Our customers still stack cartons by hand at the end of their packing lines.
We want to offer them a palletizing cell: a six-axis robot arm with a gripper, a short infeed conveyor and two pallets.

1. Volume is 200 cells a year. It is a middle-priced product: cost matters, but not ahead of uptime.
2. The arm carries 20 kg at its tool flange, gripper included, and reaches 1.8 m from the base axis to the wrist centre.
3. Cartons are closed, 400 x 265 x 325 mm and 10 kg. They arrive lengthwise, 710 mm (±10) above the floor, six a minute.
4. One pallet stands on each side of the arm: 830 x 680 mm, 150 high, to suit existing racks. Each takes three layers of five cartons.
5. The cell stands on 3.2 x 2.1 m and weighs at most 900 kg without cartons. It may be anchored in concrete. We supply the fence.
6. The arm may later move to other jobs. It must hold a tool at any tilt, turn at least 300° about its base, take tools to ISO 9409-1-50-4-M6, and bolt to our stands with four M16 on a 292 mm square. A forklift with 150 x 50 mm tines must be able to lift it.
7. It places cartons repeatably within 1 mm.
8. It works two shifts in a dry hall with cardboard dust. The gears of the three main joints last 20,000 hours.
9. The arm holds its position when power fails. The three main joints have mechanical end stops in case the control fails.
10. No cable loops stand off the arm where cartons could catch them. The arm's cables can be changed without taking joints apart.
11. Our control cabinet supplies three-phase 200 V servo power, 230 V single-phase, 24 V and 5 V. Air comes at 6 bar.

The designer's answer:

**Where the wrist has to go**

I start from the pallets. With one each side of the arm, centred 1,035 mm out, the farthest carton centre is about 1.35 m from the base axis. The gripper hangs 213 mm below the wrist centre. Lifting a carton 50 mm clear of a full third layer puts the wrist at 10 + 150 + 975 + 213 + 325 + 50 = 1,723 mm.

I split the reach into a 150 mm shoulder offset, a 790 mm lower arm, and a forearm of 855 mm with its axis 150 mm above the elbow. That gives 150 + 790 + 868 = 1,808 mm. Bolted straight to the floor plate, the shoulder would sit at 535 mm and the highest corner would need 1,688 mm from it, against the 1,658 mm available. On a pedestal with its top at 560 mm the shoulder is at 1,085 mm and the same corner needs 1,358 mm. So the arm gets a pedestal.

A parallel-link palletizer would keep the gripper level with fewer motors, but it can't tilt a tool, and the later jobs need that. I take a plain serial arm. A forked lower arm would be stiffer but blocks the elbow, so mine is one-sided and bowed outward, and the elbow swings past it.

**Shoulder, elbow and base drives**

Stretched level, the shoulder carries about 20 kg at 1.66 m, 18 kg of forearm and wrist at about 1.4 m, 32 kg of elbow at 0.79 m and 33 kg of lower arm at 0.4 m. That is some 950 N m, and just over 1,000 with a 16 kg carton held straight out; the link masses are still to be weighed. One arc minute of lost motion is already 0.5 mm at full reach, so I want cycloidal reducers on the three main joints.

- **J2** has a 3 kW motor and 141 to 1, which hold 1,120 N m, on a reducer rated for 1,000 at 15 rpm. That pose just exceeds the rating, which sets life, not strength: the reducer bears 2,500 when starting, and the joint averages far fewer turns. The motor has only about a tenth in hand, so the weighing comes before release. The reducer is 189 mm across inside a cable chamber that starts at 194 mm, so a bigger one would mean a bigger shoulder.
- **J3** needs up to about 340 N m. A 1.5 kW motor and 126 to 1 give 410.
- **J1** lifts nothing. A 2 kW motor drives a hollow reducer through 35 and 105 teeth, 110 to 1 in all, for 560 N m rated and 195°/s.

The reducers' own angular bearings carry the links. Every motor of the arm has a spring-applied brake and a battery-backed absolute encoder.

**A wrist with a hole through it**

The vacuum hose should run inside to the gripper. Three motors at the elbow with concentric shafts would fill that way. I put one 400 W motor across the elbow for J4 and two in line in the forearm for J5 and J6. Two 60 mm motors stacked would need 120 mm, and the bay is 102 mm high. Spur stages, hypoid gears and, for J6, a bevel pair turn the corners and leave a way through the wrist, 44 mm at its narrowest when J5 is straight.

A 16 kg carton held out sideways, 375 mm from J5, with a 4 kg gripper, needs about 65 N m, plus about 2 for the wrist's own weight. J5 gives 72. With the 30-tooth pinion of the other two wrist motors and a wheel of 80, J4 would give 62, which is 5 short. So its motor has a pinion of its own with 27 teeth, on a wheel of 83, with the shafts still 55 mm apart. That makes 80 to 1 and 71 N m, and J4 still turns at 360°/s with the motor at 4,800 rpm. Its hypoid ring is 126 mm across; J5's, at 96 mm, already carries 72 N m. Palletizing hangs the load straight down anyway. Held sideways, it leaves J4 and J5 only 4 to 5 N m, after gear losses put at 30%, so both have to be tested in that pose.

**Cables that roll**

An outside hose pack is cheap but catches cartons. The harness rises through a tube of 62 mm bore on J1 and twists there. At J2 and J3 it rolls in ring chambers round the reducers, inside the drums. A felt ring closes each 2 mm seam against dust. A hatch in the back of each lower-arm hub and a plugged hole in each drum let a fitter lay and tie a new loop with the joint closed. The wrist has its own harness, plugged in behind the elbow cover. Its two ties in the forearm lie behind the wrist drive, out of reach from the open side, so a hand hole of 100 x 56 mm with a screwed cover opens the closed side between them. J4's 71 N m put 2 N/mm of shear into that wall, or 112 N over the hole's width. The two long strips of its thick rim, each at least 16 x 14 mm, give 0.014 mm under that, which is less than 0.01 mm at the carton.

Short motor leads at shoulder and elbow stay outside, close to the castings. They need a sheet cover at each place, whose shape has to be worked out to clear the moving links.

The hatches cost strength, so they sit well away from the arm's root. I estimate 42 MPa of alternating stress there in this cell and 64 MPa at full load and full reach. Sand-cast A356-T6 endures about 60 MPa, so full load exceeds that, and the stress has to be measured. A break would drop the arm, so its root needs thicker walls, worked out for the usual fatigue margin; they add some weight on J2.

**What happens when the control fails**

A lug under the turret meets a soft S355 tongue on the base just past 170° either way. The tongue bends and is then replaced; the stretched arm at full speed brings an estimated 970 J. J2 and J3 each have a 32 mm steel post in a urethane sleeve, which the lower arm's flanks strike. The wrist joints have no hard stops, and no stop protects the conveyor, so the control must keep the arm off it. That takes safety-rated axis and space limits, which still work when the motion control fails; whether the buyer's cabinet has them is still to be asked.

**Gripper and infeed**

The cartons are closed on top, so I use vacuum. Forty foam cells of 541 mm² at 0.4 bar hold 40 x 541 x 0.04 = 866 N, against 157 N for 16 kg. Each cell has its own 0.8 mm throttle, so a few open cells don't drop the carton. The arm's hollow flange has its own bolt pattern; a spacer turns it into the ISO face.

The conveyor is a belt sliding on sheet. Three cartons at a friction of 0.35 pull 103 N, or 3.2 N m at the drum; the gear motor gives 7. At 100 rpm the belt runs 0.32 m/s. A sensor stops it as the carton reaches the end stops.

Pedestal and conveyor screw to one 10 mm floor plate, which fixes their positions for good. At 15 mm thick it would take the cell to about 985 kg. Four M16 anchors go through plate and pedestal feet into the concrete.

**Making 200 a year**

Die-casting tools don't pay at this volume, and welded housings would need many plates and stress relief. I sand-cast the hollow links with 1.5° of draft and mill their seats: cast iron for the base, ductile iron for the turret, A356 from the lower arm outward, where weight loads J2. The blocks and plates that hold the wrist's gears and motors are milled from 6061. Most flat metal pieces are laser-cut, frames are sawn tube, welded. Hypoid and bevel gears are bought as matched pairs and shimmed. The belt guard is the one moulded piece, and its mould is hard to justify at 200 a year, so a guard folded from sheet has to be priced against it.

**Putting it together**

Base, J1 reducer and turret are joined on the bench, because the J1 carrier's screws go in from below. Then come J1 and J2 drives, lower arm, elbow, and the forearm with wrist and drive already inside. Two of the forearm's flange screws need an angle driver. The J6 gear carrier slides onto its shaft and is held by keys, an end screw and retaining compound, so removing it is slow. The arm harness is drawn in from the base upward, before the covers and hatches are closed.

**Check against the brief**

The thicker root of the lower arm, the covers over the motor leads, and the pusher and pallet stops of point 7 aren't in the model that follows yet. All of them hold up its release.

1. 200 a year: processes suit it. Cost: not costed; parts and labour have to be priced. Uptime: not shown; failure rates and repair times have to be worked out.
2. Payload 20 kg: missed at full reach, where the lower arm's root sees 64 MPa against 60. In this cell an estimated 42 MPa doesn't yet show the usual fatigue margin, which the thicker root has to give. A 16 kg carton held out sideways takes 67 of the wrist's 71 N m; to be tested. Reach: met, 1,808 mm.
3. Infeed height: met, 708 mm. Six a minute: the swings take about 2 s of each 10 s cycle; to be tested.
4. Pallets: met. The five cartons of a layer need 800 x 665 mm and are spread out to the pallet's edges.
5. Area: met, 2.9 x about 1.9 m with the rear plugs. Mass: met at an estimated 806 kg.
6. Tilt: met by ±200° at J4 and ±140° at J5, with the limit at full reach of point 2. Base turn: met, 340°. Tool face: met, four M6 on a 50 mm circle round a 31.5 mm pilot. Base bolts: met, four M16 on a 292 mm square. Forklift: met, each pocket leaves 194 x 84 mm.
7. Repeatability: missed. The guides leave a carton 5 mm of play on each side, which the gripper carries to the pallet, and the pallets stand loose. The infeed needs a pusher that presses each carton against one guide, and the floor plate needs pallet stops. The arm's own share is to be tested.
8. Gear life: met by rating. J2's reducer gives 6,000 h at 1,000 N m and 15 rpm, so 22,500 h at the 4 rpm I expect; J1 and J3 are less loaded. J1's spur stage and the dust: to be tested.
9. Brakes: fitted on all six joints; their holding torque is to be tested. Stops: fitted on all three joints; their crash strength is to be tested.
10. Loops: missed at the short motor leads, which lack their covers; met elsewhere. Changing cables: met, for the wrist harness through the forearm's cover and hand hole.
11. Supplies: met. The servo motors take 200 V, the conveyor 230 V, brakes, valves and sensor 24 V, the encoders 5 V, and the vacuum generator 6 bar.

One more weak spot: the thick wall at the turret's J1 motor pad may hold some shrinkage, so the first castings get cut open there.

design.py (build123d, millimetres) builds the pieces and their assembly, and ends with product, the parts list, where each made piece names the folder of its shop programs. Its other words: bodies: what moves as one, the first standing still; joins: how the copies of a body hold; joints: a tree, each at 0 in the pose drawn; couples: gears, screws, belts and cables; order: each copy with the way it comes from, and how far; show: about six seconds of the product at work; stands: false if it is held, hung or bolted down; mounted: what a wall, door or bench holds; carries: the load of its use; yearly: how many are made in a year; spec: the ratings, loads, sizes and flows of such a product; drives: what moves each axis; tools: tool points with their payload; harnesses: wires and cables with their ends, holds and runs, cut to length. Part 1 of 5:

FILE: design.py
"""Palletizing cell: a six-axis arm (20 kg, 1.8 m) with a vacuum gripper on its pedestal, a belt conveyor and two pallets."""
import math
from collections import namedtuple
from functools import cache

from build123d import *


# ---------------------------------------------------------------- axes and pose
FLOOR_T, PEDESTAL_TOP = 10, 560
J2_OUT, J2_UP = 150, 525  # shoulder axis from J1 and from the mounting face
ARM_L, J4_UP, FORE_L, FLANGE_OUT = 790, 150, 855, 100
ARM_LEAN, FORE_DOWN, WRIST_DOWN = 25, 1.5, 52
PASSAGE = 50  # cored way of the tool hose through the forearm's nose and the wrist
DRAFT, STOCK = 1.5, 3  # of the sand castings: degrees, and machining stock
LEAD = 0.5  # lead-in chamfer of seats, spigots and shaft ends
BREAK = 0.5  # chamfer on the plates' top edges
# Other cut edges that a hand meets are broken 0.2 to 0.5 before painting, and drawn square
SEAL_LEAD = (2, 4)  # depth and length of the cone that opens a seal's lip, to DIN 3760
RING_LEAD = (2 * math.tan(math.radians(30)), 2)  # and of the cone that eases an O-ring into its bore
PLAY = 0.04  # a spigot is this much under its H7 seat
TIGHT = 0.02  # interference of pressed bearing rings and dowels
SLIP = 0.02  # a piece that goes over two pressed dowels is reamed so much over, so that both enter at once

X, Y, Z = Vector(1, 0, 0), Vector(0, 1, 0), Vector(0, 0, 1)
WAYS = {"+X": X, "-X": -X, "+Y": Y, "-Y": -Y, "+Z": Z, "-Z": -Z}
CELL = Location()
BASE = Pos(0, 0, PEDESTAL_TOP)  # base and turret: middle of the mounting face
ARM = BASE * Pos(0, -J2_OUT, J2_UP) * Rot(-ARM_LEAN, 0, 0)  # on J2, z along the lower arm
ELBOW = ARM * Pos(0, 0, ARM_L) * Rot(ARM_LEAN + FORE_DOWN, 0, 0)  # on J3
FORE = ELBOW * Pos(0, -FORE_L, J4_UP)  # wrist centre, y back along the forearm
WRIST = FORE * Rot(90 + WRIST_DOWN, 0, 0)  # wrist centre, z out along J6

# ---------------------------------------------------------------- features that many pieces share
PITCH = {3: 0.5, 4: 0.7, 5: 0.8, 6: 1, 8: 1.25, 10: 1.5, 12: 1.75, 16: 2, 15: 1, 9.73: 0.907}  # ISO 261, coarse; M15 x 1 of a lock nut; G1/8 to ISO 228
CLEARANCE = {3: 3.4, 4: 4.5, 5: 5.5, 6: 6.6, 8: 9, 10: 11, 12: 13.5, 16: 17.5}  # ISO 273, medium
HEAD = {3: 5.5, 4: 7, 5: 8.5, 6: 10, 8: 13, 10: 16, 12: 18, 16: 24}  # ISO 4762
KEYS = {10: (3, 1.8, 1.4), 14: (5, 3, 2.3), 15: (5, 3, 2.3), 22: (6, 3.5, 2.8), 60: (5, 3, 2.3)}  # DIN 6885: width, depth in shaft and in hub; the thin-walled tool flange (60) takes a small key

# A machined feature: its face looks along "way" at "level"; points are in the other two coordinates.
Cut = namedtuple("Cut", "kind way level points d depth screw sink cored lead", defaults=(0, 0, 0, None))


def tapped(way, level, points, m, depth, through=False):
    return Cut("tap through" if through else "tap", way, level, points, m, depth, m)


def clear(way, level, points, m, depth, sink=0):
    """Clearance holes for screws of size m, with counterbores sink deep."""
    return Cut("hole", way, level, points, CLEARANCE[m], depth, m, sink)


def drilled(way, level, points, d, depth):
    return Cut("hole", way, level, points, d, depth)


def reamed(way, level, points, d, depth):
    return Cut("ream", way, level, points, d, depth)


def gauge_hole(way, level, point, depth=6):
    """Each axis has two of these, one each side of its seam. A two-pin gauge enters both at the axis's zero, where the encoder is mastered"""
    return reamed(way, level, [point], 4, depth)


def grease_port(way, level, point, wall):
    """A G1/8 port for a flush plug; in a thick wall only the tap drill goes through."""
    if wall <= 12:
        return [tapped(way, level, [point], 9.73, wall, True)]
    return [Cut("pointed", way, level, [point], 8.8, wall), tapped(way, level, [point], 9.73, 11)]


def seat(way, level, centre, d, depth, cored=0, lead=(LEAD, LEAD)):
    """A fine bore (IT7) with a lead-in; cored is the hole that is there before."""
    return Cut("seat", way, level, [centre], d, depth, cored=cored, lead=lead)


def channel(way, level, centre, inner, outer, depth, lead=None):
    """A milled ring channel between two radii; lead chamfers its outer edge."""
    return Cut("channel", way, level, [centre], 2 * outer, depth, cored=2 * inner, lead=lead)


def recess(way, level, points, d, depth, cored=0):
    """A milled recess: round, or with d = (width, height, corner radius)."""
    return Cut("recess", way, level, points, d, depth, cored=cored)


def faced(way, level, points, d, stock=STOCK + 1, cored=0):
    """The stock over a face at that level, milled away."""
    return recess(way, level + (stock if way[0] == "+" else -stock), points, d, stock, cored)


def spot(axis, s, u=0, v=0):
    return Vector({"X": (s, u, v), "Y": (u, s, v), "Z": (u, v, s)}[axis[-1]])


def across(axis, s, u=0, v=0):
    """The sketch plane across an axis; its coordinates are the other two, in their order."""
    flat = {"X": Plane.YZ, "Y": Plane.XZ, "Z": Plane.XY}[axis[-1]]
    return Plane(spot(axis, s, u, v), flat.x_dir, flat.z_dir)


def facing(way, s, u=0, v=0, x=None):
    """The place of a piece whose own z looks along way."""
    return Plane(spot(way, s, u, v), x or across(way, 0).x_dir, WAYS[way]).location


def ring(d, count, start=0, centre=(0, 0)):
    turns = [math.radians(start + 360 * k / count) for k in range(count)]
    return [(centre[0] + d / 2 * math.cos(t), centre[1] + d / 2 * math.sin(t)) for t in turns]


def polar(r, angle, centre=(0, 0)):
    return ring(2 * r, 1, angle, centre)[0]


def grid(us, vs):
    return [(u, v) for u in us for v in vs]


def outline(points, blended=False):
    """A closed wire through (u, v) or (u, v, corner radius); blended corners are the cubic curves that lofts take."""
    corners, ends = [Vector(p[0], p[1]) for p in points], []
    for k, p in enumerate(corners):
        a, b = (corners[k - 1] - p).normalized(), (corners[(k + 1) % len(corners)] - p).normalized()
        r, half = points[k][2] if len(points[k]) > 2 else 0, math.acos(max(-1, min(1, a.dot(b)))) / 2
        ends.append((p + a * (r / math.tan(half)), p + (a + b).normalized() * (r / math.sin(half) - r), p + b * (r / math.tan(half))) if r else (p,))
    edges = []
    for corner, here, after in zip(corners, ends, ends[1:] + ends[:1]):
        if len(here) > 1 and blended:
            edges.append(Edge.make_bezier(here[0], here[0] + (corner - here[0]) * 0.55, here[2] + (corner - here[2]) * 0.55, here[2]))
        elif len(here) > 1:
            edges.append(Edge.make_three_point_arc(*here))
        edges.append(Edge.make_line(here[-1], after[0]))
    return Wire(edges)


def oblong(u0, u1, v0, v1, r=0):
    return [(u0, v0, r), (u1, v0, r), (u1, v1, r), (u0, v1, r)]


def quarter(inner, outer, start, lap, r, centre=(0, 0)):
    """A quarter of a ring from an angle on; both ends go on straight by lap, and have corners of radius r."""
    edge = lambda a: [(*polar(lap, start - 90, polar(a, start, centre)), r), (*polar(a * math.sqrt(2), start + 45, centre), a), (*polar(lap, start + 180, polar(a, start + 90, centre)), r)]
    return edge(outer) + edge(inner)[::-1]


def extruded(points, axis, start, end, mode=Mode.ADD):
    extrude(across(axis, start) * Face(outline(points)), amount=abs(end - start), dir=spot(axis, end - start).normalized(), mode=mode)


def revolved(points, axis="Z", centre=(0, 0), mode=Mode.ADD, arc=(0, 360)):
    """Revolves (radius, place along the axis, corner radius) about an axis through centre."""
    origin, way, out = spot(axis, 0, *centre), spot(axis, 1), spot(axis, 0, *polar(1, arc[0]))
    revolve(Plane(origin, out, out.cross(way)) * Face(outline(points)), Axis(origin, way), arc[1] - arc[0], mode=mode)


def rod(d, axis, start, end, centre=(0, 0), mode=Mode.ADD):
    add(Solid.make_cylinder(d / 2, abs(end - start), Plane(facing("+" + axis, min(start, end), *centre))), mode=mode)


def stepped(steps, side=1):
    """The (radius, z) line of a shaft (side 1) or bore (-1) given as [start, (diameter, end), ...], with its edges chamfered."""
    line, z0, rest = [], steps[0], steps[1:]
    for k, (d, z1) in enumerate(rest):
        drop = [LEAD if not 0 <= n < len(rest) or side * (d - rest[n][0]) >= 4 * LEAD else 0 for n in (k - 1, k + 1)]
        line += [(d / 2 - side * drop[0], z0), (d / 2, z0 + drop[0])] if drop[0] > 0 else [(d / 2, z0)]
        line += [(d / 2, z1 - drop[1]), (d / 2 - side * drop[1], z1)] if drop[1] > 0 else [(d / 2, z1)]
        z0 = z1
    return [p for p, q in zip(line, [None] + line) if p != q]


def coned(line, nose):
    """A shaft's line with a seal's lead-in at its "+Z" or "-Z" end."""
    drop, length = SEAL_LEAD
    if nose == "+Z":
        return [*line[:-2], (line[-2][0], line[-1][1] - length), (line[-2][0] - drop, line[-1][1])]
    return [(line[1][0] - drop, line[0][1]), (line[1][0], line[0][1] + length), *line[2:]] if nose else line


def turned(outside, inside=None, nose=None):
    bore = stepped(inside, -1) if inside else [(0, outside[0]), (0, outside[-1][1])]
    revolved(coned(stepped(outside), nose) + bore[::-1])


def cut_away(c):
    if isinstance(c.d, tuple):
        w, h, r = c.d
        return [Solid.extrude(across(c.way, c.level, *p) * Face(outline(oblong(-w / 2, w / 2, -h / 2, h / 2, r))), WAYS[c.way] * -c.depth) for p in c.points]
    r, wall = c.d / 2, [(c.d / 2, 0), (c.d / 2, -c.depth)]
    if c.kind == "tap":  # the tap drill goes three pitches deeper
        wall += [(r - PITCH[c.d] / 2, -c.depth), (r - PITCH[c.d] / 2, -c.depth - 3 * PITCH[c.d])]
    if c.kind == "pointed":
        wall += [(0.1, -c.depth - 0.6 * r)]
    if c.lead:
        wall[:1] = [(r + c.lead[0], 0), (r, -c.lead[1])]
    if c.sink:
        wall[:1] = [((HEAD[c.screw] + 1) / 2, 0), ((HEAD[c.screw] + 1) / 2, -c.sink), (r, -c.sink)]
    inner = c.cored / 2 if c.kind == "channel" else 0
    room = Solid.revolve(Plane.XZ * Face(outline([(inner, 0), *wall, (inner, wall[-1][1])])), 360, Axis.Z)
    return [facing(c.way, c.level, *p) * room for p in c.points]


def machine(*cuts):
    """Cuts faces, then seats and channels, then holes into the part being built."""
    for kinds in (["recess"], ["seat", "channel"], ["hole", "pointed", "ream", "tap", "tap through"]):
        rooms = [room for c in cuts if c.kind in kinds for room in cut_away(c)]
        if rooms:
            add(rooms, mode=Mode.SUBTRACT)


def evenly(rows, step):
    """Rows at even steps, on curves that pass through the given ones and never overshoot them."""
    rates = [[(v - u) / (b[0] - a[0]) for u, v in zip(a, b)] for a, b in zip(rows, rows[1:])]
    slopes = [rates[0], *([2 * p * q / (p + q) if p * q > 0 else 0 for p, q in zip(a, b)] for a, b in zip(rates, rates[1:])), rates[-1]]
    count = round((rows[-1][0] - rows[0][0]) / step)
    for i in range(count + 1):
        s = rows[0][0] + i * (rows[-1][0] - rows[0][0]) / count
        k = max(n for n in range(len(rows) - 1) if rows[n][0] <= s)
        h = rows[k + 1][0] - rows[k][0]
        t = (s - rows[k][0]) / h
        yield [(1 + 2 * t) * (1 - t) ** 2 * a + t * (1 - t) ** 2 * h * p + t * t * (3 - 2 * t) * b + t * t * (t - 1) * h * q for a, b, p, q in zip(rows[k], rows[k + 1], slopes[k], slopes[k + 1])]


def cast_section(a0, a1, b0, b1, *r):
    """A section with draft both ways from the parting, b = 0."""
    lean = math.tan(math.radians(DRAFT))
    return [(a0 - lean * b0, b0, r[0]), (a1 + lean * b0, b0, r[1]), (a1, 0), (a1 - lean * b1, b1, r[2]), (a0 + lean * b1, b1, r[3]), (a0, 0)]


def lofted(rows, axes, step=25):
    """A cast body through rows (s, a0, a1, b0, b1, four corner radii). axes names s, a and b; b is the pull, with the parting at 0."""
    along, wide, pull = (spot(a, 1) for a in axes)
    loft([Plane(along * s, wide, wide.cross(pull)) * Face(outline(cast_section(*sizes), True)) for s, *sizes in evenly(rows, step)])


def inset(rows, wall):
    """The rows of the room inside a wall."""
    inner = []
    for k, row in enumerate(rows):
        a, b = rows[max(k - 1, 0)], rows[min(k + 1, len(rows) - 1)]
        sides = [row[i] + wall * math.hypot(1, (b[i] - a[i]) / (b[0] - a[0])) * (1 if i % 2 else -1) for i in range(1, 5)]
        inner.append((row[0], *sides, *(max(r - wall, 5) for r in row[5:])))
    return inner


def drafted_block(x0, x1, y0, y1, z0, z1, r, edge):
    """A cast block that narrows upward, with round corners and a round top edge."""
    with BuildPart() as block:
        extrude(across("Z", z0) * Face(outline(oblong(x0, x1, y0, y1, r))), amount=z1 - z0, taper=DRAFT)
        fillet(block.edges().group_by(Axis.Z)[-1], edge)
    return block.part


Motor = namedtuple("Motor", "frame pilot pilot_h circle screw flange shaft shaft_l stator brake length cap")
J1_MOTOR = Motor(130, 110, 7, 145, 8, 12, 22, 45, 120, 165, 200, 96)
J2_MOTOR = J1_MOTOR._replace(stator=165, brake=205, length=245)
J3_MOTOR = J1_MOTOR._replace(stator=105, brake=145, length=180)
PILOT_SEAT, PILOT_SEAL = J1_MOTOR.pilot_h + 0.5, 4  # depth of these three motors' seats, and of the O-ring in them
WRIST_MOTOR = Motor(60, 50, 3, 70, 5, 8, 14, 25, 72, 104, 126, 56)
# Cycloidal reducers. z = 0 is the seat of the case's flange; the spigot lies below it, the carrier's face at z = face.
Reducer = namedtuple("Reducer", "d flange circle screw count spigot spigot_l face carrier out_circle out_screw out_count bore")
J1_REDUCER = Reducer(250, 22, 228, 10, 12, 199, 30, 35, 176, 146, 12, 9, 81)
J2_REDUCER = Reducer(189, 26, 173, 8, 12, 156, 18, 57, 134, 104, 12, 9, 41)
J3_REDUCER = Reducer(159, 24, 145, 6, 12, 130, 20, 45, 110, 82, 10, 9, 29)

# J2 and J3 each have a steel stop post in a urethane sleeve. The lower arm's flanks meet it just past both ends of the range: by 3 degrees at J2, by 1 at J3.
# The post holds a drive's peak torque (26 and 11 kN); in a crash it bends at 35 kN, and is pulled out by its thread
POST_D, POST_IN, POST_OUT, POST_BOSS, BUFFER_D, BUFFER_L = 32, 50, 70, 64, 40, 56
LOOP_STOCK, LOOP_EDGE = 2, (1, 1)  # the cable loops' ring chambers are milled all over, and chamfered at the seam
BLANK_D, TIE_HOLE_D = 20, 25  # the holes that rubber plugs close


def post_socket(level, at):
    return [faced("-X", level, [at], POST_BOSS + 2), seat("-X", level, at, POST_D, POST_IN + 2)]


def tie_hole(r, floor, angle, centre=(0, 0)):
    """A plugged, radial hole in a drum, and its place round the axis: pliers reach the loop's cable tie through it"""
    return drilled("-Z", -r - 1, [(floor - 16, 0)], TIE_HOLE_D, 14), Pos(0, *centre) * Rot(angle + 90, 0, 0)


# ---------------------------------------------------------------- base
BASE_W, BASE_FOOT, BASE_BOLTS, BASE_H = 343, 25, 292, 171
BASE_PAD, BOX_W, BOX_BACK, BOX_H = 185, 200, 385, 150  # fork pocket faces; connector box
DECK = 120  # seat of the J1 carrier
DECK_UNDER = 104
STOP_FACE, STOP_T, STOP_HALF, STOP_RIB_H = -180, 20, 36, 143  # the front rib, and the J1 stop on it
STOP_BOLTS = grid([0], (24, 82))
BASE_DOWELS, BASE_RIB_Y = grid((-166, 166), [0]), 109  # the dowels locate the arm on its pedestal
BATTERY_AT = (272, 84)
FORK_SCREWS = grid((-70, 70), (32, 72))
PANEL_SCREWS = grid((-89, 89), (20, 72, 124))
TUBE_SCREWS = ring(86, 4, 45)
BASE_TIE, BASE_EARTH = (0, 215), (-66, 250)  # on the floor of the connector box
BASE_BOLT_HOLES = clear("-Z", 0, grid(*[(-BASE_BOLTS / 2, BASE_BOLTS / 2)] * 2), 16, BASE_FOOT)
J1_CARRIER_HOLES = clear("-Z", DECK_UNDER, ring(J1_REDUCER.out_circle, J1_REDUCER.out_count), 12, DECK - DECK_UNDER)
BASE_CUTS = [
    faced("-Z", 0, [(0, 90)], (420, 640, 12)), faced("-Z", DECK_UNDER, [(0, 0)], 176, cored=60), J1_CARRIER_HOLES,
    faced("+Z", DECK + 4, [(0, 0)], 204, cored=60), seat("+Z", DECK + 4, (0, 0), J1_REDUCER.carrier, 4, 60), seat("+Z", DECK, (0, 0), 100, 8, 60),
    tapped("+Z", DECK - 8, TUBE_SCREWS, 4, 8, True), faced("+Z", BASE_FOOT, BASE_BOLT_HOLES.points, 34), BASE_BOLT_HOLES,
    faced("-Y", STOP_FACE, [(0, 70)], (110, 170, 11), 7), reamed("-Z", 0, BASE_DOWELS, 12, 14),
    *[faced(way, s * BASE_PAD, [(0, 52)], (250, 140, 11), 7) for way, s in (("+X", 1), ("-X", -1))],
    faced("+Y", BOX_BACK, [(0, 75)], (230, 180, 11), 8), tapped("-Z", 0, [BASE_TIE], 4, 9, True), tapped("-Z", 0, [BASE_EARTH], 5, 9, True)]
BASE_JIG_HOLES = [*[tapped(way, s * BASE_PAD, FORK_SCREWS, 10, 16) for way, s in (("+X", 1), ("-X", -1))],
                  tapped("+X", BOX_W / 2 - 4, ring(96, 4, 45, BATTERY_AT), 4, 10, True), tapped("+Y", BOX_BACK, PANEL_SCREWS, 5, 10),
                  tapped("-Y", STOP_FACE, STOP_BOLTS, 16, 33, True), gauge_hole("-X", -166, (0, BASE_H - 11))]
BASE_DRAINS = drilled("+Z", DECK - 2, ring(256, 6), 6, DECK - DECK_UNDER - 3)  # they also hold the casting on the mill


@cache
def base_skin():
    with BuildPart() as skin:
        add(drafted_block(-BASE_W / 2, BASE_W / 2, -BASE_W / 2, BASE_W / 2, -STOCK, BASE_FOOT + 2, 24, 4))
        revolved([(0, 10), (170, 10), (165, BASE_H, 4), (0, BASE_H)])
        for side in (0, 180):  # pads of the fork pockets
            with Locations(Rot(0, 0, side)):
                add(drafted_block(112, BASE_PAD + 5, -100, 100, -STOCK, 101, 16, 7))
        add(drafted_block(-BOX_W / 2, BOX_W / 2, 120, BOX_BACK + 5.5, -STOCK, BOX_H, 6, 1.5))
        add(drafted_block(-STOP_HALF - 4, STOP_HALF + 4, STOP_FACE - 6, -150, -STOCK, STOP_RIB_H, 8, 2))  # front rib
        for side, y in grid((-1, 1), (-BASE_RIB_Y, BASE_RIB_Y)):  # ribs slope down to the foot beside its bolts
            loft([across("Z", z, side * 90, y) * Face(outline(oblong(-reach, reach, -half, half, 4))) for z, reach, half in ((BASE_FOOT, 77, 18), (BASE_H - 8, 20, 14))])
        revolved([(0, DECK + 4 + STOCK), (98, DECK + 4 + STOCK), (100, DECK - 2, 4), (152, DECK - 2, 8), (154, BASE_H), (0, BASE_H)], mode=Mode.SUBTRACT)  # well of the J1 reducer
        machine(recess("+X", BOX_W / 2 + 1, [BATTERY_AT], (84, 84, 11), 5))  # cast seat of the battery case
    return skin.part


@cache
def base_room():
    with BuildPart() as room:
        revolved([(0, -20), (146, -20), (146, 14), (157, 24, 5), (155, DECK_UNDER + 1, 10), (96, DECK_UNDER + 1), (90, DECK_UNDER - STOCK), (31, DECK_UNDER - STOCK, 8), (31, DECK + 25), (0, DECK + 25)])
        extruded(oblong(-70, 70, 9, 92, 12), "Y", 100, 200)
        extruded(oblong(-88, 88, 9, BOX_H - 10, 10), "Y", 178, BOX_BACK - 18)
        extruded(oblong(-81, 81, 12, BOX_H - 14, 10), "Y", 300, BOX_BACK + 25)
        extruded(oblong(BATTERY_AT[0] - 30, BATTERY_AT[0] + 30, BATTERY_AT[1] - 30, BATTERY_AT[1] + 30, 10), "X", 60, BOX_W / 2 + 15)
    return room.part


def make_base():
    with BuildPart() as base:
        add(base_skin())
        add(base_room(), mode=Mode.SUBTRACT)
        machine(BASE_CUTS[0])  # the mounting face is the datum
        machine(*BASE_CUTS[1:], *BASE_JIG_HOLES, BASE_DRAINS)
    return base.part


# ---------------------------------------------------------------- turret
SKIRT_R, SKIRT_Z, TURRET_WALL = 228, 175, 9
J1_SEAT = DECK + J1_REDUCER.face
J1_PAD, J1_ANGLE = 240, -55  # face of the J1 motor, and where it stands round the axis
J1_MODULE, J1_TEETH = 1.5, (35, 105)
J1_MOTOR_AT = polar(J1_MODULE * sum(J1_TEETH) / 2, J1_ANGLE)
J1_MOTOR_SCREWS = ring(J1_MOTOR.circle, 4, J1_ANGLE + 45, J1_MOTOR_AT)
J2_AT = (-J2_OUT, J2_UP)
SHOULDER_R, SHOULDER_FACE, SHOULDER_RIM = 132, -50, -128
J2_SEAT = -108
LOOP2_IN, LOOP2_OUT, LOOP2_FROM, LOOP2_TO = 97, 121, -62, -184  # ring chamber of the J2 cable loop
LOOP2_R, LOOP2_TIE = (LOOP2_IN + LOOP2_OUT) / 2, 45
TURRET_CHAMBER = channel("-X", SHOULDER_RIM, J2_AT, LOOP2_IN, LOOP2_OUT, LOOP2_FROM - SHOULDER_RIM, LOOP_EDGE)
J2_TIE_HOLE, J2_TIE_TURN = tie_hole(SHOULDER_R, LOOP2_FROM, LOOP2_TIE, J2_AT)
J2_POST = polar(156, -60, J2_AT)
SOCKET_R, SOCKET_FLOOR = POST_D / 2 - STOCK, SHOULDER_RIM + 40  # its socket is cast hollow, so that the boss freezes sound
TURRET_ROWS = [  # z, y front and back, x far and near, corner radii
    (205, -200, 200, -200, 196, 190, 190, 186, 182), (245, -192, 192, -184, 176, 172, 172, 156, 135), (300, -189, 182, -154, 166, 125, 135, 130, 112),
    (345, -192, 170, -130, 163, 75, 100, 110, 108), (385, -206, 160, -125, 161, 40, 70, 100, 112), (420, -232, 155, -124, 160, 22, 55, 100, 125),
    (470, -262, 150, -123, 160, 14, 50, 100, 140), (530, -275, 150, -122, 160, 12, 50, 100, 145)]
TURRET_SCOOP = [(SHOULDER_FACE + 6, 700), (SHOULDER_FACE + 6, 520, 20), (50, 382, 90), (260, 378), (260, 700)]  # x, z: the open side
TURRET_BACK = [(-40, 560), (25, 392, 50), (100, 380, 70), (145, 338, 40), (260, 325), (260, 560)]  # y, z: the low back
TURRET_PANEL = (-150, 60, 256, 374, 60, 168)  # y, z and x of the flat panel on the near side
TURRET_LEDGE = (-180, -100, 250, 340, 40, 146)  # and of the step at its front corner
STOP_LUG = (0, STOP_T / 2 - STOP_FACE)  # cast under the back of the skirt
TURRET_CUTS = [
    faced("-Z", J1_SEAT, [(0, 0)], 270, cored=190), seat("-Z", J1_SEAT, (0, 0), J1_REDUCER.spigot, 32, 160, RING_LEAD),
    tapped("-Z", J1_SEAT, ring(J1_REDUCER.circle, J1_REDUCER.count, 15), 10, 17), seat("-Z", J1_PAD - 24, (0, 0), 100 - TIGHT, 13, 78),
    seat("-Z", J1_PAD - 11, (0, 0), 85, 11, 78), faced("+Z", J1_PAD, [J1_MOTOR_AT], 134, cored=90), faced("+Z", J1_PAD, J1_MOTOR_SCREWS, 20),
    seat("+Z", J1_PAD, J1_MOTOR_AT, J1_MOTOR.pilot, PILOT_SEAT, 90, RING_LEAD), tapped("+Z", J1_PAD, J1_MOTOR_SCREWS, 8, 15),
    faced("-X", SHOULDER_RIM, [J2_AT], 272, cored=232), faced("-X", J2_SEAT, [J2_AT], 204, cored=144), seat("-X", J2_SEAT, J2_AT, J2_REDUCER.spigot, 20, 144, RING_LEAD),
    tapped("-X", J2_SEAT, ring(J2_REDUCER.circle, J2_REDUCER.count, 15, J2_AT), 8, 17), *post_socket(SHOULDER_RIM, J2_POST),
    faced("+X", SHOULDER_FACE, [J2_AT], 172, cored=100), seat("+X", SHOULDER_FACE, J2_AT, J2_MOTOR.pilot, PILOT_SEAT, 100, RING_LEAD), tapped("+X", SHOULDER_FACE, ring(J2_MOTOR.circle, 4, 45, J2_AT), 8, 15)]
J1_NIPPLE = polar(72, 40)
TURRET_PORTS = [*grease_port("+Z", J1_PAD - 12, polar(72, 125), 12), *grease_port("+X", SHOULDER_FACE, polar(70.5, 270, J2_AT), 36)]  # old grease leaves J1 and J2 here
MAST_SCREWS, MAST_Y, MAST_TIE = grid((-12, 12), [81]), -8, 475  # the bracket that holds the harness high over J1
TURRET_JIG_HOLES = [tapped("-X", LOOP2_FROM, [polar(LOOP2_R, LOOP2_TIE, J2_AT)], 4, 9), tapped("+Z", J1_PAD - 12, [J1_NIPPLE], 6, 12, True), tapped("+Z", J1_PAD - 12, MAST_SCREWS, 5, 6.5), *TURRET_PORTS,
                    gauge_hole("-X", -SKIRT_R, (0, SKIRT_Z + 11)), gauge_hole("-Y", -J2_OUT - SHOULDER_R, (SHOULDER_RIM + 8, J2_UP))]
# The drain and vent holes of the skirt and of the ring chamber also hold the casting on the mill
TURRET_DRAINS = [drilled("-Z", SKIRT_Z, [polar(141, a) for a in (-98, -5, 20, 45, 70, 100)], 6, 11), drilled("+X", SHOULDER_FACE + STOCK, [polar(LOOP2_R, a, J2_AT) for a in (90, 200, 270)], 5, SHOULDER_FACE + STOCK - LOOP2_FROM + LOOP_STOCK)]


@cache
def turret_skin():
    with BuildPart() as skin:
        lofted(TURRET_ROWS, "ZYX")
        for block, r, edge in ((TURRET_PANEL, 16, 6), (TURRET_LEDGE, 16, 10)):
            add(facing("+X", 0) * drafted_block(*block, r, edge))
        extruded(TURRET_SCOOP, "Y", -320, 320, Mode.SUBTRACT)
        extruded(TURRET_BACK, "X", -260, 260, Mode.SUBTRACT)
        revolved([(0, J1_SEAT - STOCK), (127, J1_SEAT - STOCK), (128, SKIRT_Z, 4), (SKIRT_R, SKIRT_Z, 3), (SKIRT_R, 204, 8), (165, 246), (0, 246)])  # skirt
        extruded(oblong(-15, 15, STOP_LUG[1] - 16, STOP_LUG[1] + 16, 4), "Z", J1_SEAT + 1, SKIRT_Z + 1)
        revolved([(0, SHOULDER_RIM - STOCK), (SHOULDER_R - 1, SHOULDER_RIM - STOCK), (SHOULDER_R + 1, SHOULDER_FACE + STOCK, 10), (0, SHOULDER_FACE + STOCK)], "X", J2_AT)
        revolved([(0, SHOULDER_RIM - STOCK), (POST_BOSS / 2, SHOULDER_RIM - STOCK), (POST_BOSS / 2 + 1, -100), (0, -100)], "X", J2_POST)
        revolved([(0, SHOULDER_RIM - STOCK), (SOCKET_R, SHOULDER_RIM - STOCK), (SOCKET_R - 1.5, SOCKET_FLOOR, 4), (0, SOCKET_FLOOR)], "X", J2_POST, Mode.SUBTRACT)
    return skin.part


@cache
def turret_room():
    with BuildPart() as room:
        lofted(inset(TURRET_ROWS, TURRET_WALL), "ZYX")
        for block in (TURRET_PANEL, TURRET_LEDGE):
            add(facing("+X", 0) * drafted_block(*(v + (TURRET_WALL + 1) * (-1) ** k for k, v in enumerate(block)), 10, 5))
        revolved([(0, SKIRT_Z + 11), (SKIRT_R - 10, SKIRT_Z + 11, 4), (SKIRT_R - 10, 199, 4), (160, 238), (0, 238)])
        extruded([(y - 10, z - 10, *r) for y, z, *r in TURRET_BACK], "X", -260, SHOULDER_FACE - 4, Mode.SUBTRACT)  # back wall of the neck
        rod(2 * SHOULDER_R - 6, "X", -140, SHOULDER_FACE + 2, J2_AT, Mode.SUBTRACT)
        revolved([(0, 170), (128, 170), (127, 198, 8), (96, 198, 6), (95, J1_PAD - 12, 8), (59, J1_PAD - 12, 4), (58, J1_PAD - 1), (0, J1_PAD - 1)], mode=Mode.SUBTRACT)  # J1 gear case
        rod(166, "Z", 170, J1_PAD - 2, J1_MOTOR_AT, Mode.SUBTRACT)
        rod(40, "Z", 170, J1_PAD, STOP_LUG, Mode.SUBTRACT)  # boss of the stop lug
        rod(POST_BOSS, "X", -140, SHOULDER_RIM + POST_IN + 8, J2_POST, Mode.SUBTRACT)  # and of the J2 stop post
        for d, at in [(132, J1_MOTOR_AT), *[(19, p) for p in J1_MOTOR_SCREWS]]:  # raised pad of the J1 motor
            rod(d, "Z", 230, J1_PAD + STOCK, at, Mode.SUBTRACT)
        revolved([(0, 135), (96, 135), (96, 184), (85, 184), (85, J1_PAD - 24, 3), (40, J1_PAD - 24), (40, 260), (0, 260)])  # reducer and centre gear
        rod(96, "Z", 185, 260, J1_MOTOR_AT)
        inner, outer, floor = LOOP2_IN + LOOP_STOCK, LOOP2_OUT - LOOP_STOCK, LOOP2_FROM - LOOP_STOCK
        revolved([(0, -150), (outer, -150), (outer, floor, 3), (inner, floor, 3), (inner, J2_SEAT - STOCK), (75, J2_SEAT - STOCK), (75, -78, 6), (52, -70, 4), (52, -30), (0, -30)], "X", J2_AT)
        revolved(oblong(LOOP2_IN + 1, LOOP2_OUT - 1, -70, -35), "X", J2_AT, arc=(-22, 37))  # the harness enters the ring chamber
    return room.part


def make_turret():
    with BuildPart() as turret:
        add(turret_skin())
        add(turret_room(), mode=Mode.SUBTRACT)
        machine(*TURRET_CUTS, TURRET_CHAMBER, *TURRET_JIG_HOLES, *TURRET_DRAINS)
        with Locations(J2_TIE_TURN):
            add(cut_away(J2_TIE_HOLE), mode=Mode.SUBTRACT)
    return turret.part


# ---------------------------------------------------------------- lower arm
# The foundry solution-treats and ages the aluminium castings (A356-T6) before they are milled.
ARM_WALL = 14
J3_AT = (0, ARM_L)
ELBOW_R, ELBOW_RIM, ELBOW_FACE = 110, -100, 30
J3_SEAT = -85
LOOP3_IN, LOOP3_OUT, LOOP3_FROM, LOOP3_TO = 80, 103, -30, -160  # ring chamber of the J3 cable loop
LOOP3_R, LOOP3_TIE = (LOOP3_IN + LOOP3_OUT) / 2, -105
ARM_EARTH, ARM_EARTH_AT = -286, (22, 212)  # boss of the earth screw, behind the lower hand hole
SEAM = 2  # gap between a drum and its hub
Hub = namedtuple("Hub", "at r rim back floor well cap reducer seat loop hatch tie")
HUBS = [Hub((0, 0), SHOULDER_R, SHOULDER_RIM - SEAM, -200, -185, 132, 160, J2_REDUCER, J2_SEAT - J2_REDUCER.face, (LOOP2_IN, LOOP2_OUT, LOOP2_TO), 190, 192),
        Hub(J3_AT, ELBOW_R, ELBOW_RIM - SEAM, -176, -150, 108, 136, J3_REDUCER, J3_SEAT - J3_REDUCER.face, (LOOP3_IN, LOOP3_OUT, LOOP3_TO), 70, 158)]
# A hatch in the back of each hub opens a quarter of its ring chamber, from the angle "hatch" on. The loop is laid, greased and changed through it, and is tied to its cover at the angle "tie"
# The chamber's floor carries the arm, so each hatch stays well clear of the arm's root
HATCH_FLOOR, HATCH_LAP = 4, 17
FELT_OUT, FELT_W, FELT_H, FELT_DEPTH = 2, 3, 5.5, 3  # a felt ring in each hub's rim closes the seam


def hatch_seat(h):
    return h.loop[2] - HATCH_FLOOR


def hatch_shapes(h):
    """The flat that the cover lies on, and the opening."""
    return quarter(h.cap / 2, h.r + 4, h.hatch, HATCH_LAP + 1, 9, h.at), quarter(h.loop[0] + 1, h.loop[1] - 1, h.hatch, HATCH_LAP - 6, 9, h.at)


def hatch_screws(h, start, centre=(0, 0)):
    return ring(2 * h.loop[0] - 12, 12, start, centre)[:4]


def felt_radii(h):
    return h.loop[1] + FELT_OUT, h.loop[1] + FELT_OUT + FELT_W


ARM_SHAPE = [  # z, x outer and inner, half depth, outer and inner corner radius
    (30, -194, -140, 112, 26, 10), (90, -212, -142, 98, 32, 10), (140, -256, -160, 86, 34, 12), (200, -310, -198, 76, 34, 12), (260, -324, -210, 73, 34, 12),
    (420, -320, -206, 66, 32, 12), (560, -314, -198, 66, 32, 12), (620, -284, -176, 70, 32, 12), (680, -232, -138, 76, 32, 12), (725, -188, -114, 80, 30, 10), (770, -170, -112, 86, 26, 10)]
ARM_ROWS = [(z, x0, x1, -h, h, r0, r1, r1, r0) for z, x0, x1, h, r0, r1 in ARM_SHAPE]
ARM_WINDOWS = [(150, 238), (668, 575)]  # hand holes in the inner face, each with a bar for a cable tie: wide end, narrow end
BAR_W, GUSSET_W = 14, 12  # a gusset runs from each bar to its hub
ARM_GUSSETS = [[(-134, 126), (-134, 134), (-198, 200), (-206, 196), (-166, 126)], [(-106, 685), (-106, 678), (-180, 614), (-186, 620), (-146, 685)]]  # x, z
CARRIER_HOLES = [clear("-X", h.floor, ring(h.reducer.out_circle, h.reducer.out_count, 0, h.at), h.reducer.out_screw, h.seat - h.floor) for h in HUBS]
ARM_CUTS = [cut for h, holes in zip(HUBS, CARRIER_HOLES) for cut in (
    faced("+X", h.rim, [h.at], 2 * h.r + 8, cored=2 * h.loop[1] - 8), recess("+X", h.seat + 13, [h.at], h.reducer.spigot + 4, 8, 20), seat("+X", h.seat + 5, h.at, h.reducer.carrier, 5),
    faced("-X", h.back, [h.at], h.cap + 2, 18, h.well - 10), faced("-X", h.floor, [h.at], h.well - 3), holes,
    tapped("-X", h.back, ring(h.cap - 14, 6, 0, h.at), 4, 9), tapped("-X", h.floor, [h.at], 6, h.seat - h.floor, True), tapped("-X", hatch_seat(h), hatch_screws(h, h.hatch, h.at), 4, 9))]
ARM_CHAMBERS = [channel("+X", h.rim, h.at, *h.loop[:2], h.rim - h.loop[2], LOOP_EDGE) for h in HUBS]
FELT_GROOVES = [channel("+X", h.rim, h.at, *felt_radii(h), FELT_DEPTH) for h in HUBS]
ARM_JIG_HOLES = [tapped("+X", ARM_EARTH, [ARM_EARTH_AT], 5, 10), gauge_hole("-Y", -SHOULDER_R, (HUBS[0].rim - 8, 0)), gauge_hole("+Y", ELBOW_R, (HUBS[1].rim - 8, ARM_L), 8)]


@cache
def lower_arm_skin():
    with BuildPart() as skin:
        lofted(ARM_ROWS, "ZXY", 30)
        for h in HUBS:
            revolved([(0, h.rim + STOCK), (h.r, h.rim + STOCK), (h.r, h.back + 3, 22), (0, h.back - 10)], "X", h.at, arc=(90 if h.at[1] else -90, 450 if h.at[1] else 270))
        for gusset in ARM_GUSSETS:
            extruded(gusset, "Y", -GUSSET_W / 2, GUSSET_W / 2)
    return skin.part


@cache
def lower_arm_room():
    with BuildPart() as room:
        lofted(inset(ARM_ROWS, ARM_WALL), "ZXY", 30)
        for h in HUBS:
            inner, outer, bottom = h.loop[0] + LOOP_STOCK, h.loop[1] - LOOP_STOCK, h.loop[2] + LOOP_STOCK
            rod(2 * inner + 2, "X", -300, -90, h.at, Mode.SUBTRACT)
            boss = h.reducer.spigot / 2 - 1
            revolved([(0, h.rim + 20), (outer, h.rim + 20), (outer, bottom, 2), (inner, bottom, 2), (inner, h.seat + 12, 3), (boss, h.seat + 12), (boss - 4, h.seat + STOCK + 2), (0, h.seat + STOCK)], "X", h.at)
        rod(20, "X", ARM_EARTH - 40, ARM_EARTH, ARM_EARTH_AT, Mode.SUBTRACT)
        for wide, narrow in ARM_WINDOWS:
            for s in (-1, 1):
                extruded([(BAR_W / 2 * s, wide, 6), (48 * s, wide, 12), (32 * s, narrow, 14), (BAR_W / 2 * s, narrow, 6)], "X", -232, -128)
    return room.part


@cache
def lower_arm_wells():
    with BuildPart() as wells:  # for the carriers' screw heads
        for h in HUBS:
            revolved([(0, h.floor - STOCK), (h.well / 2 - 1, h.floor - STOCK, 3), (h.well / 2, h.back - 25), (0, h.back - 25)], "X", h.at)
    return wells.part


def make_lower_arm():
    with BuildPart() as arm:
        add(lower_arm_skin())
        add(lower_arm_room(), mode=Mode.SUBTRACT)
        add(lower_arm_wells(), mode=Mode.SUBTRACT)
        for h in HUBS:
            flat, opening = hatch_shapes(h)
            extruded(flat, "X", h.back - 12, hatch_seat(h), Mode.SUBTRACT)
            extruded(opening, "X", hatch_seat(h), h.loop[2] + 1, Mode.SUBTRACT)
        machine(*ARM_CUTS, *ARM_CHAMBERS, *FELT_GROOVES, *ARM_JIG_HOLES)
    return arm.part


# ---------------------------------------------------------------- elbow housing
ELBOW_FRONT, ELBOW_BACK, ELBOW_SIDE, ELBOW_TOP = -184, 48, 150, 240
J4_AT = (0, J4_UP)
J4_SEAT, J4_WALL = ELBOW_FRONT + 4, -66  # seat of the J4 bearing; back wall of its gear chamber
MOTOR_TEETH, J4_MOTOR_TEETH, J4_TEETH = 30, 27, 83  # module 1; J4 has a motor pinion of its own, to hold a full load out sideways
J4_OFFSET = 32  # of the hypoid pinion
J4_PINION = (-80, J4_UP - J4_OFFSET)  # its y and z
J4_MOTOR_AT = (J4_PINION[0] + (J4_MOTOR_TEETH + J4_TEETH) / 2, J4_PINION[1])
CARTRIDGE_SEAT, CARTRIDGE_TOP, CARTRIDGE_NOSE, CARTRIDGE_BOSS = 112, 145, 66, 40
CARTRIDGE = (-126, 7, 72, 184)  # y and z of its outline
CARTRIDGE_SCREWS = [(-117, 81), (-117, 174), (-58, 174), (-2, 174), (-2, 79)]
BACK_SCREWS = [(-50, 118), (-47, 176), (20, 205), (101, 180), (101, 112)]
ELBOW_ROWS = [  # y, z below and above, x far and near, corner radii
    (ELBOW_FRONT - STOCK, 60, 239, -89, ELBOW_SIDE - 4, 80, 84, 70, 14), (-160, 59, 239, -90, ELBOW_SIDE, 74, 84, 66, 14), (-90, 59, 236, -90, ELBOW_SIDE, 45, 82, 56, 14),
    (-10, 60, 233, -88, ELBOW_SIDE, 30, 78, 52, 14), (25, 62, 228, -85, ELBOW_SIDE - 4, 30, 74, 54, 16), (ELBOW_BACK + STOCK, 68, 216, -76, ELBOW_SIDE - 18, 30, 68, 54, 18)]
J4_OUTER, J4_INNER = ring(148, 10), ring(97, 10)  # screws of the crossed roller bearing 80 x 165 x 22
USER_PORT = (120, 88)  # plugged outlet for the user's cables
J3_POST, J3_POST_WEB = (polar(r, 145) for r in (139, 116))  # a web joins the post's boss to the drum
ELBOW_CHAMBER = channel("-X", ELBOW_RIM, (0, 0), LOOP3_IN, LOOP3_OUT, LOOP3_FROM - ELBOW_RIM, LOOP_EDGE)
ELBOW_CUTS = [
    faced("-X", ELBOW_RIM, [(0, 0)], 2 * ELBOW_R + 8, cored=190), faced("-X", J3_SEAT, [(0, 0)], 170, cored=120), seat("-X", J3_SEAT, (0, 0), J3_REDUCER.spigot, 22, 120, RING_LEAD),
    tapped("-X", J3_SEAT, ring(J3_REDUCER.circle, J3_REDUCER.count, 15), 6, 14), *post_socket(ELBOW_RIM, J3_POST),
    faced("+X", ELBOW_FACE, [(0, -14)], (150, 162, 11)), seat("+X", ELBOW_FACE, (0, 0), J3_MOTOR.pilot, PILOT_SEAT, 100, RING_LEAD), tapped("+X", ELBOW_FACE, ring(J3_MOTOR.circle, 4, 45), 8, 16),
    recess("+X", ELBOW_SIDE + 1, [(-59.5, 113)], (137, 146, 9), ELBOW_SIDE + 1 - CARTRIDGE_SEAT), seat("+X", CARTRIDGE_SEAT, J4_PINION, CARTRIDGE_BOSS, 48),
    tapped("+X", CARTRIDGE_SEAT, CARTRIDGE_SCREWS, 5, 11), drilled("-Y", ELBOW_FRONT, [USER_PORT], BLANK_D, 10),
    faced("-Y", ELBOW_FRONT, [(30, J4_UP)], (270, 210, 11)), seat("-Y", ELBOW_FRONT, J4_AT, 165 + PLAY, 4, 124), tapped("-Y", J4_SEAT, [(x, z + J4_UP) for x, z in J4_OUTER], 5, 15),
    seat("-Y", J4_WALL, J4_AT, 70, 9, 60), faced("+Y", ELBOW_BACK, [(30, 176)], (250, 150, 11)), tapped("+Y", ELBOW_BACK, BACK_SCREWS, 4, 9),
    faced("+Z", ELBOW_TOP, [(15, -125)], (120, 110, 11)), tapped("+Z", ELBOW_TOP, grid((-10, 40), (-155, -95)), 6, 10)]  # pad for the user's valves
J4_NIPPLE = (-140, J4_UP)
ELBOW_PORTS = [*grease_port("+X", ELBOW_FACE, (0, -71), 42), *grease_port("-X", -90, (-95, J4_UP), 26)]  # old grease leaves J3 and J4 here
J3_TIE_HOLE, J3_TIE_TURN = tie_hole(ELBOW_R, LOOP3_FROM, LOOP3_TIE)
ELBOW_JIG_HOLES = [tapped("-X", LOOP3_FROM, [polar(LOOP3_R, LOOP3_TIE)], 4, 9), tapped("-X", -90, [J4_NIPPLE], 6, 25, True), *ELBOW_PORTS, gauge_hole("+Y", ELBOW_R, (ELBOW_RIM + 8, 0), 8)]
# The drain and vent holes of the ring chamber also hold the casting on the mill
ELBOW_DRAINS = drilled("-X", LOOP3_FROM - LOOP_STOCK, [polar(LOOP3_R, a) for a in (0, 180, 205, 335)], 6, ELBOW_FACE + STOCK - LOOP3_FROM + LOOP_STOCK)


@cache
def elbow_housing_skin():
    with BuildPart() as skin:
        lofted(ELBOW_ROWS, "YZX", 20)
        extruded([(-90, 20), (-76, 70, 10), (76, 70), (76, 20)], "X", ELBOW_FACE - 6, 170, Mode.SUBTRACT)  # room for the J3 motor
        revolved([(0, ELBOW_RIM - STOCK), (ELBOW_R - 1, ELBOW_RIM - STOCK), (ELBOW_R + 1, 0), (ELBOW_R, 10, 14), (88, ELBOW_FACE + STOCK, 4), (0, ELBOW_FACE + STOCK)], "X", arc=(90, 450))
        extruded([(-36, 225), (-24, 242), (0, 243), (54, 242), (66, 225)], "Y", -170, -80)
        revolved([(0, ELBOW_RIM - STOCK), (POST_BOSS / 2, ELBOW_RIM - STOCK), (POST_BOSS / 2 + 2.5, 0), (12, 24), (0, 24)], "X", J3_POST)
        revolved([(0, ELBOW_RIM + STOCK), (28, ELBOW_RIM + STOCK), (30.5, 0), (12, 18), (0, 18)], "X", J3_POST_WEB)
    return skin.part


@cache
def elbow_housing_room():
    with BuildPart() as room:
        extruded([(-74, 86, 8), (96, 86, 3), (96, 216, 22), (-74, 216, 66)], "Y", J4_WALL + 9, ELBOW_BACK - 14)
        extruded([(-44, 110, 8), (94, 110, 8), (94, 197, 28), (-44, 197, 40)], "Y", 0, ELBOW_BACK + 25)  # hand hole at the back
        rod(2 * ELBOW_R, "X", -100, LOOP3_FROM + 6, mode=Mode.SUBTRACT)
        extruded(oblong(J4_WALL + 9, 7, 86, 165, 3), "X", 80, ELBOW_SIDE + 20)  # way in for the J4 motor
        extruded(oblong(CARTRIDGE[0] + 1, CARTRIDGE[1] - 2, 50, CARTRIDGE[3] - 1, 8), "X", CARTRIDGE_SEAT + STOCK, ELBOW_SIDE + 18)
        rod(30, "X", 28, CARTRIDGE_SEAT + 9, J4_PINION)  # 3 clear of the hypoid pinion's tips
        extruded([(34, 70, 3), (94, 70, 6), (94, 164, 6), (77, 164, 6), (72, 116, 20), (52, 90, 20)], "Y", -140, -107)
        extruded([(82, 72, 8), (140, 72, 8), (140, 226, 52), (82, 226, 5)], "Y", ELBOW_FRONT + 10, -134)
        extruded(oblong(70, 95, 184, 212, 8), "Y", -140, -50)
        revolved([(0, ELBOW_FRONT - 25), (66, ELBOW_FRONT - 25), (66, J4_WALL, 3), (32, J4_WALL), (32, -50), (0, -50)], "Y", J4_AT)  # J4 gear chamber
        inner, outer, floor = LOOP3_IN + LOOP_STOCK, LOOP3_OUT - LOOP_STOCK, LOOP3_FROM - LOOP_STOCK
        revolved([(0, -120), (outer, -120), (outer, floor, 2), (inner, floor, 2), (inner, J3_SEAT - STOCK), (62, J3_SEAT - STOCK), (62, -60), (70, -54, 4), (70, 0, 6), (52, 8, 4), (52, 50), (0, 50)], "X")
        revolved(oblong(LOOP3_IN, LOOP3_OUT, LOOP3_FROM + 7, -1, 4), "X", arc=(-96, 85))  # the harness's way from its loop to the back room
        revolved(oblong(LOOP3_IN + 0.5, LOOP3_OUT - 0.5, LOOP3_FROM - 5, -12), "X", arc=(-95, -35))
        extruded([(10, 86), (50, 68), (62, 76), (44, 98), (44, 120), (10, 120)], "X", LOOP3_FROM + 8, -2)
    return room.part


def make_elbow_housing():
    with BuildPart() as housing:
        add(elbow_housing_skin())
        add(elbow_housing_room(), mode=Mode.SUBTRACT)
        machine(*ELBOW_CUTS, ELBOW_CHAMBER, *ELBOW_JIG_HOLES, ELBOW_DRAINS)
        with Locations(J3_TIE_TURN):
            add(cut_away(J3_TIE_HOLE), mode=Mode.SUBTRACT)
    return housing.part


# ---------------------------------------------------------------- forearm
FORE_END, FORE_FLANGE, FORE_HALF = FORE_L + J4_SEAT - 52, 160, 60  # flange face and diameter; half height
CHEEK_IN, FORE_SIDE, FORE_NOSE, COVER_END, RIB = 57, 112, 112, 464, 16
CHEEK_FLOOR, J5_SEAT, FORE_PAD, BAY_HALF = 76, 65, -26, 51
FORE_SHAPE = [  # y, x far and near, half height, far and near corner radius
    (-70, -20, 116, 60, 50, 2), (110, -42, 116, 60, 54, 2), (250, -52, 116, 60, 54, 2), (465, -52, 116, 60, 54, 2), (490, -52, 106, 59, 54, 16), (525, -52, 76, 56, 52, 42), (565, -53, 57, 55, 52, 52), (615, -56, 56, 56, 52, 52)]

FORE_ROOM = [(FORE_NOSE + 5, -35, 100, 53, 47, 4), (250, -45, 100, 53, 47, 4), (455, -45, 100, 53, 47, 4), (490, -45, 92, 51, 46, 18), (525, -45, 66, 49, 45, 36), (565, -44, 48, 47, 43, 43), (605, -38, 38, 38, 35, 35), (645, -36, 36, 36, 33, 33)]
COVER_SCREWS = [*grid(range(6, 437, 86), (-55.5, 55.5)), (-55.5, 0), (COVER_END - 4.5, 0)]
J5_OUTER, J5_INNER = ring(89, 8, 22.5), ring(42, 8)  # screws that clamp the rings of the crossed roller bearing 50 x 80 x 13
J5_TOP = J5_SEAT + 13
RING_PINS = [polar(21, a) for a in (67.5, 112.5, 247.5, 292.5)]  # they carry the torque of the wrist's ring gears
BLOCK_SCREWS, BLOCK_DOWELS = [*grid((82, 104), (-42, 42)), (74, 0)], grid([93], (-42, 42))
# A bulkhead parts the wrist gears' grease from the motors: a rib in forearm and cover, milled to a gland for the O-ring round the pinion block
BULKHEAD, GLAND_ENDS, GLAND_TOP, GLAND_HALF, GLAND_R = (58, 70), (46, 82), 124.2, 49.2, 8
GLAND = oblong(CHEEK_FLOOR, GLAND_TOP, -GLAND_HALF, GLAND_HALF, GLAND_R)
FORE_TIES = [(245, -28), (385, 28)]  # the harness twists freely from the elbow to the first, and turns back to the second
# A hand hole in the closed side reaches both ties with the wrist drive in place. Its rim is thick, as it cuts a wall that takes J4's torque
HAND_HOLE, HAND_PAD, HAND_FACE = (265, 365, -28, 28), (250, 380, -44, 44), -54
HAND_SCREWS = grid((258, 372), (-36, 36))
HAND_CUTS = [faced("-X", HAND_FACE, [(315, 0)], (138, 96, 11)), tapped("-X", HAND_FACE, HAND_SCREWS, 4, 9)]
FORE_DOWEL = [polar(72, 135)]
FORE_FLANGE_T, FORE_STOCK = 12, 2.5  # stock behind the flange and on the bay's walls
FORE_FLANGE_HOLES = clear("-Y", FORE_END - FORE_FLANGE_T, ring(144, 8, 22.5), 6, FORE_FLANGE_T)
FLANGE_SEATS = faced("-Y", FORE_FLANGE_HOLES.level, ring(178, 8, 22.5), 50, 6)  # a slot cutter spot-faces the washers' seats from the rim
SPUR_PORTS = [(69, 133), (73, 294), (45, 294)]  # grease ports under the wrist drive, each behind a plugged hole in the forearm
FORE_CUTS = [
    faced("+X", FORE_SIDE, [(215, 0)], (580, 140, 11), 5), faced("+X", CHEEK_FLOOR, [(0, 0)], 2 * BAY_HALF - 1, cored=60),
    *[faced("+X", CHEEK_FLOOR, [((y0 + y1) / 2, 0)], (y1 - y0, 2 * BAY_HALF - 1, 5.5)) for y0, y1 in ((0, BULKHEAD[0] - 0.5), (BULKHEAD[1] + 0.5, 132))],
    seat("+X", CHEEK_FLOOR, (0, 0), 80, CHEEK_FLOOR - J5_SEAT, 60), seat("+X", J5_SEAT, (0, 0), 70, 9, 60),
    tapped("+X", CHEEK_FLOOR, BLOCK_SCREWS, 5, 12), reamed("+X", CHEEK_FLOOR, BLOCK_DOWELS, 6 - TIGHT, 10), tapped("+X", FORE_SIDE, COVER_SCREWS, 4, 8),
    faced("+Y", FORE_END, [(0, 0)], FORE_FLANGE + 10, cored=66), seat("+Y", FORE_END, (0, 0), 82, 5, 66), clear("+Y", FORE_END, FORE_FLANGE_HOLES.points, 6, FORE_FLANGE_T + FORE_STOCK), reamed("+Y", FORE_END, FORE_DOWEL, 6, 9)]
FORE_PORTS = [cut for way, s in (("+Z", 1), ("-Z", -1)) for cut in grease_port(way, s * FORE_HALF, (98, 30), FORE_HALF - BAY_HALF)]  # grease inlet and outlet of the hypoid gears
FORE_JIG_HOLES = [tapped("+X", FORE_PAD, FORE_TIES, 4, 9), tapped("+X", CHEEK_FLOOR, J5_OUTER, 4, 11), *FORE_PORTS, drilled("-Z", -FORE_HALF, SPUR_PORTS, BLANK_D, 9), gauge_hole("+Z", FORE_HALF, (CHEEK_IN + 8, 0))]


def bay(half, end, r):
    """The outline of the forearm's open side: round about J5, and square at the far end."""
    return [(-half, -half, half - 0.5), (end, -half, r), (end, half, r), (-half, half, half - 0.5)]


BAYS = [bay(BAY_HALF, BULKHEAD[0], 6.5), oblong(BULKHEAD[1], COVER_END - 12, -BAY_HALF, BAY_HALF, 6.5)]  # milled in one set-up with the wrist drive's dowel holes


def sideways(shape):
    return [(y, x0, x1, -h, h, r0, r1, r1, r0) for y, x0, x1, h, r0, r1 in shape]


@cache
def forearm_skin():
    with BuildPart() as skin:
        lofted(sideways(FORE_SHAPE), "YXZ", 18)
        extruded(cast_section(*HAND_PAD, 8, 8, 8, 8), "X", HAND_FACE - STOCK, -25)  # rim of the hand hole
        extruded([(-80, -90), (CHEEK_IN, -90), (CHEEK_IN, FORE_NOSE, 14), (-80, FORE_NOSE)], "Z", -80, 80, Mode.SUBTRACT)  # the wrist swings here
        with BuildSketch(Plane.YZ):  # round end of the cheek
            with Locations((-50, 0)):
                Rectangle(100, 160)
            Circle(FORE_HALF + 1, mode=Mode.SUBTRACT)
        extrude(amount=130, mode=Mode.SUBTRACT)
        back = FORE_FLANGE_HOLES.level - FORE_STOCK
        revolved([(0, FORE_END - 30), (50, FORE_END - 30), (62, back), (FORE_FLANGE / 2, back, 2), (FORE_FLANGE / 2, FORE_END + STOCK), (0, FORE_END + STOCK)], "Y")
        rib = [(-77, FORE_END - 8), (-46, FORE_END - 110), (46, FORE_END - 110), (77, FORE_END - 8)]
        extruded(rib, "Z", -RIB / 2, RIB / 2)
        extruded([(y, z) for z, y in rib], "X", -RIB / 2, RIB / 2)
    return skin.part


@cache
def forearm_room():
    with BuildPart() as room:
        lofted(sideways(FORE_ROOM), "YXZ", 18)
        extruded(oblong(*HAND_HOLE, 12), "X", -70, -30)
        for at in FORE_TIES:
            rod(24, "X", -60, FORE_PAD, at, Mode.SUBTRACT)
        extruded(bay(BAY_HALF - FORE_STOCK, COVER_END - 12 - FORE_STOCK, 6), "X", CHEEK_FLOOR + STOCK, 135)
        for s in (-1, 1):
            edge = s * (GLAND_HALF - STOCK)
            extruded([(CHEEK_FLOOR, edge - s * GLAND_R), (CHEEK_FLOOR + GLAND_R, edge), (140, edge), (140, s * FORE_HALF), (CHEEK_FLOOR, s * FORE_HALF)], "Y", BULKHEAD[0] - FORE_STOCK, BULKHEAD[1] + FORE_STOCK, Mode.SUBTRACT)
        rod(64, "X", 40, 90)
        rod(PASSAGE, "Y", 90, 130)
    return room.part


def make_forearm():
    with BuildPart() as forearm:
        add(forearm_skin())
        add(forearm_room(), mode=Mode.SUBTRACT)
        for shape in BAYS:
            extruded(shape, "X", CHEEK_FLOOR, FORE_SIDE + 10, Mode.SUBTRACT)
        machine(*FORE_CUTS, FLANGE_SEATS, *HAND_CUTS, *FORE_JIG_HOLES)
        extruded(GLAND, "Y", *GLAND_ENDS, Mode.SUBTRACT)
    return forearm.part


# ---------------------------------------------------------------- wrist housing
WRIST_R, WRIST_FACE, WRIST_SIDE = 55, 54, 48
J6_SEAT, CUP_TOP, WRIST_BORE = 58, 73, 87  # the crossed roller bearing 60 x 90 x 13 sits in a cup, whose spigot enters the bore that the bevel wheel passes
J6_SCREWS, WRIST_SCREWS = ring(100, 8, 22.5), [polar(37.5, a) for a in range(150, 391, 40)]
WRIST_DOWELS = [polar(37.5, a) for a in (210, 330)]
WRIST_FLOOR, FLANGE_SEAL = 19, (50, 58, 4)  # floor of the bevel gears' chamber, and the lip seal in it
WRIST_CUTS = [
    faced("+Z", WRIST_FACE, [(0, 0)], 2 * WRIST_R + 8, cored=76), seat("+Z", WRIST_FACE, (0, 0), WRIST_BORE, WRIST_FACE - WRIST_FLOOR, 46),
    seat("+Z", WRIST_FLOOR, (0, 0), FLANGE_SEAL[1], 4.5, 46), recess("+Z", WRIST_FLOOR - 4.5, [(0, 0)], 53, 6.5, 46),
    faced("+X", WRIST_SIDE, [(0, 0)], 90, 8), seat("+X", WRIST_SIDE, (0, 0), 62, 17), tapped("+X", WRIST_SIDE, WRIST_SCREWS, 4, 10), reamed("+X", WRIST_SIDE, WRIST_DOWELS, 6 - TIGHT, 10), tapped("+Z", WRIST_FACE, J6_SCREWS, 4, 10)]
WRIST_PORTS = [cut for way, s in (("+Y", 1), ("-Y", -1)) for cut in grease_port(way, s * WRIST_R, (0, 42), 12)]  # grease inlet and outlet of the bevel gears
WRIST_JIG_HOLES = [*WRIST_PORTS, gauge_hole("+Y", 43.5, (WRIST_SIDE - 6, 0))]


@cache
def wrist_housing_skin():
    with BuildPart() as skin:
        revolved([(0, -WRIST_R), (WRIST_R, -WRIST_R, WRIST_R - 6), (WRIST_R, WRIST_FACE + STOCK), (0, WRIST_FACE + STOCK)], arc=(180, 540))
        rod(87, "X", 0, WRIST_SIDE + STOCK)
    return skin.part


@cache
def wrist_housing_room():
    with BuildPart() as room:
        revolved([(0, -75), (PASSAGE / 2, -75), (PASSAGE / 2, 22), (40, 22, 3), (40, WRIST_FACE + 22), (0, WRIST_FACE + 22)])
        extruded([(-70, -70), (70, -70), (70, 22), (40, 4, 30), (-40, 4, 30), (-70, 22)], "X", -9, 9)  # the tool hose swings in this slot
    return room.part


def make_wrist_housing():
    with BuildPart() as housing:
        add(wrist_housing_skin())
        add(wrist_housing_room(), mode=Mode.SUBTRACT)
        machine(*WRIST_CUTS, *WRIST_JIG_HOLES)
    return housing.part


# ---------------------------------------------------------------- turned pieces of the arm
# outside and inside: [start, (diameter, end), ...] along z; nose: the end that enters a lip seal
Turned = namedtuple("Turned", "outside inside cuts nose", defaults=(None, (), None))
CABLE_TUBE = Turned([0, (100 - PLAY, 3.5), (70, 134)], [0, (62, 134)], [clear("-Z", 0, TUBE_SCREWS, 4, 3.5)], "+Z")
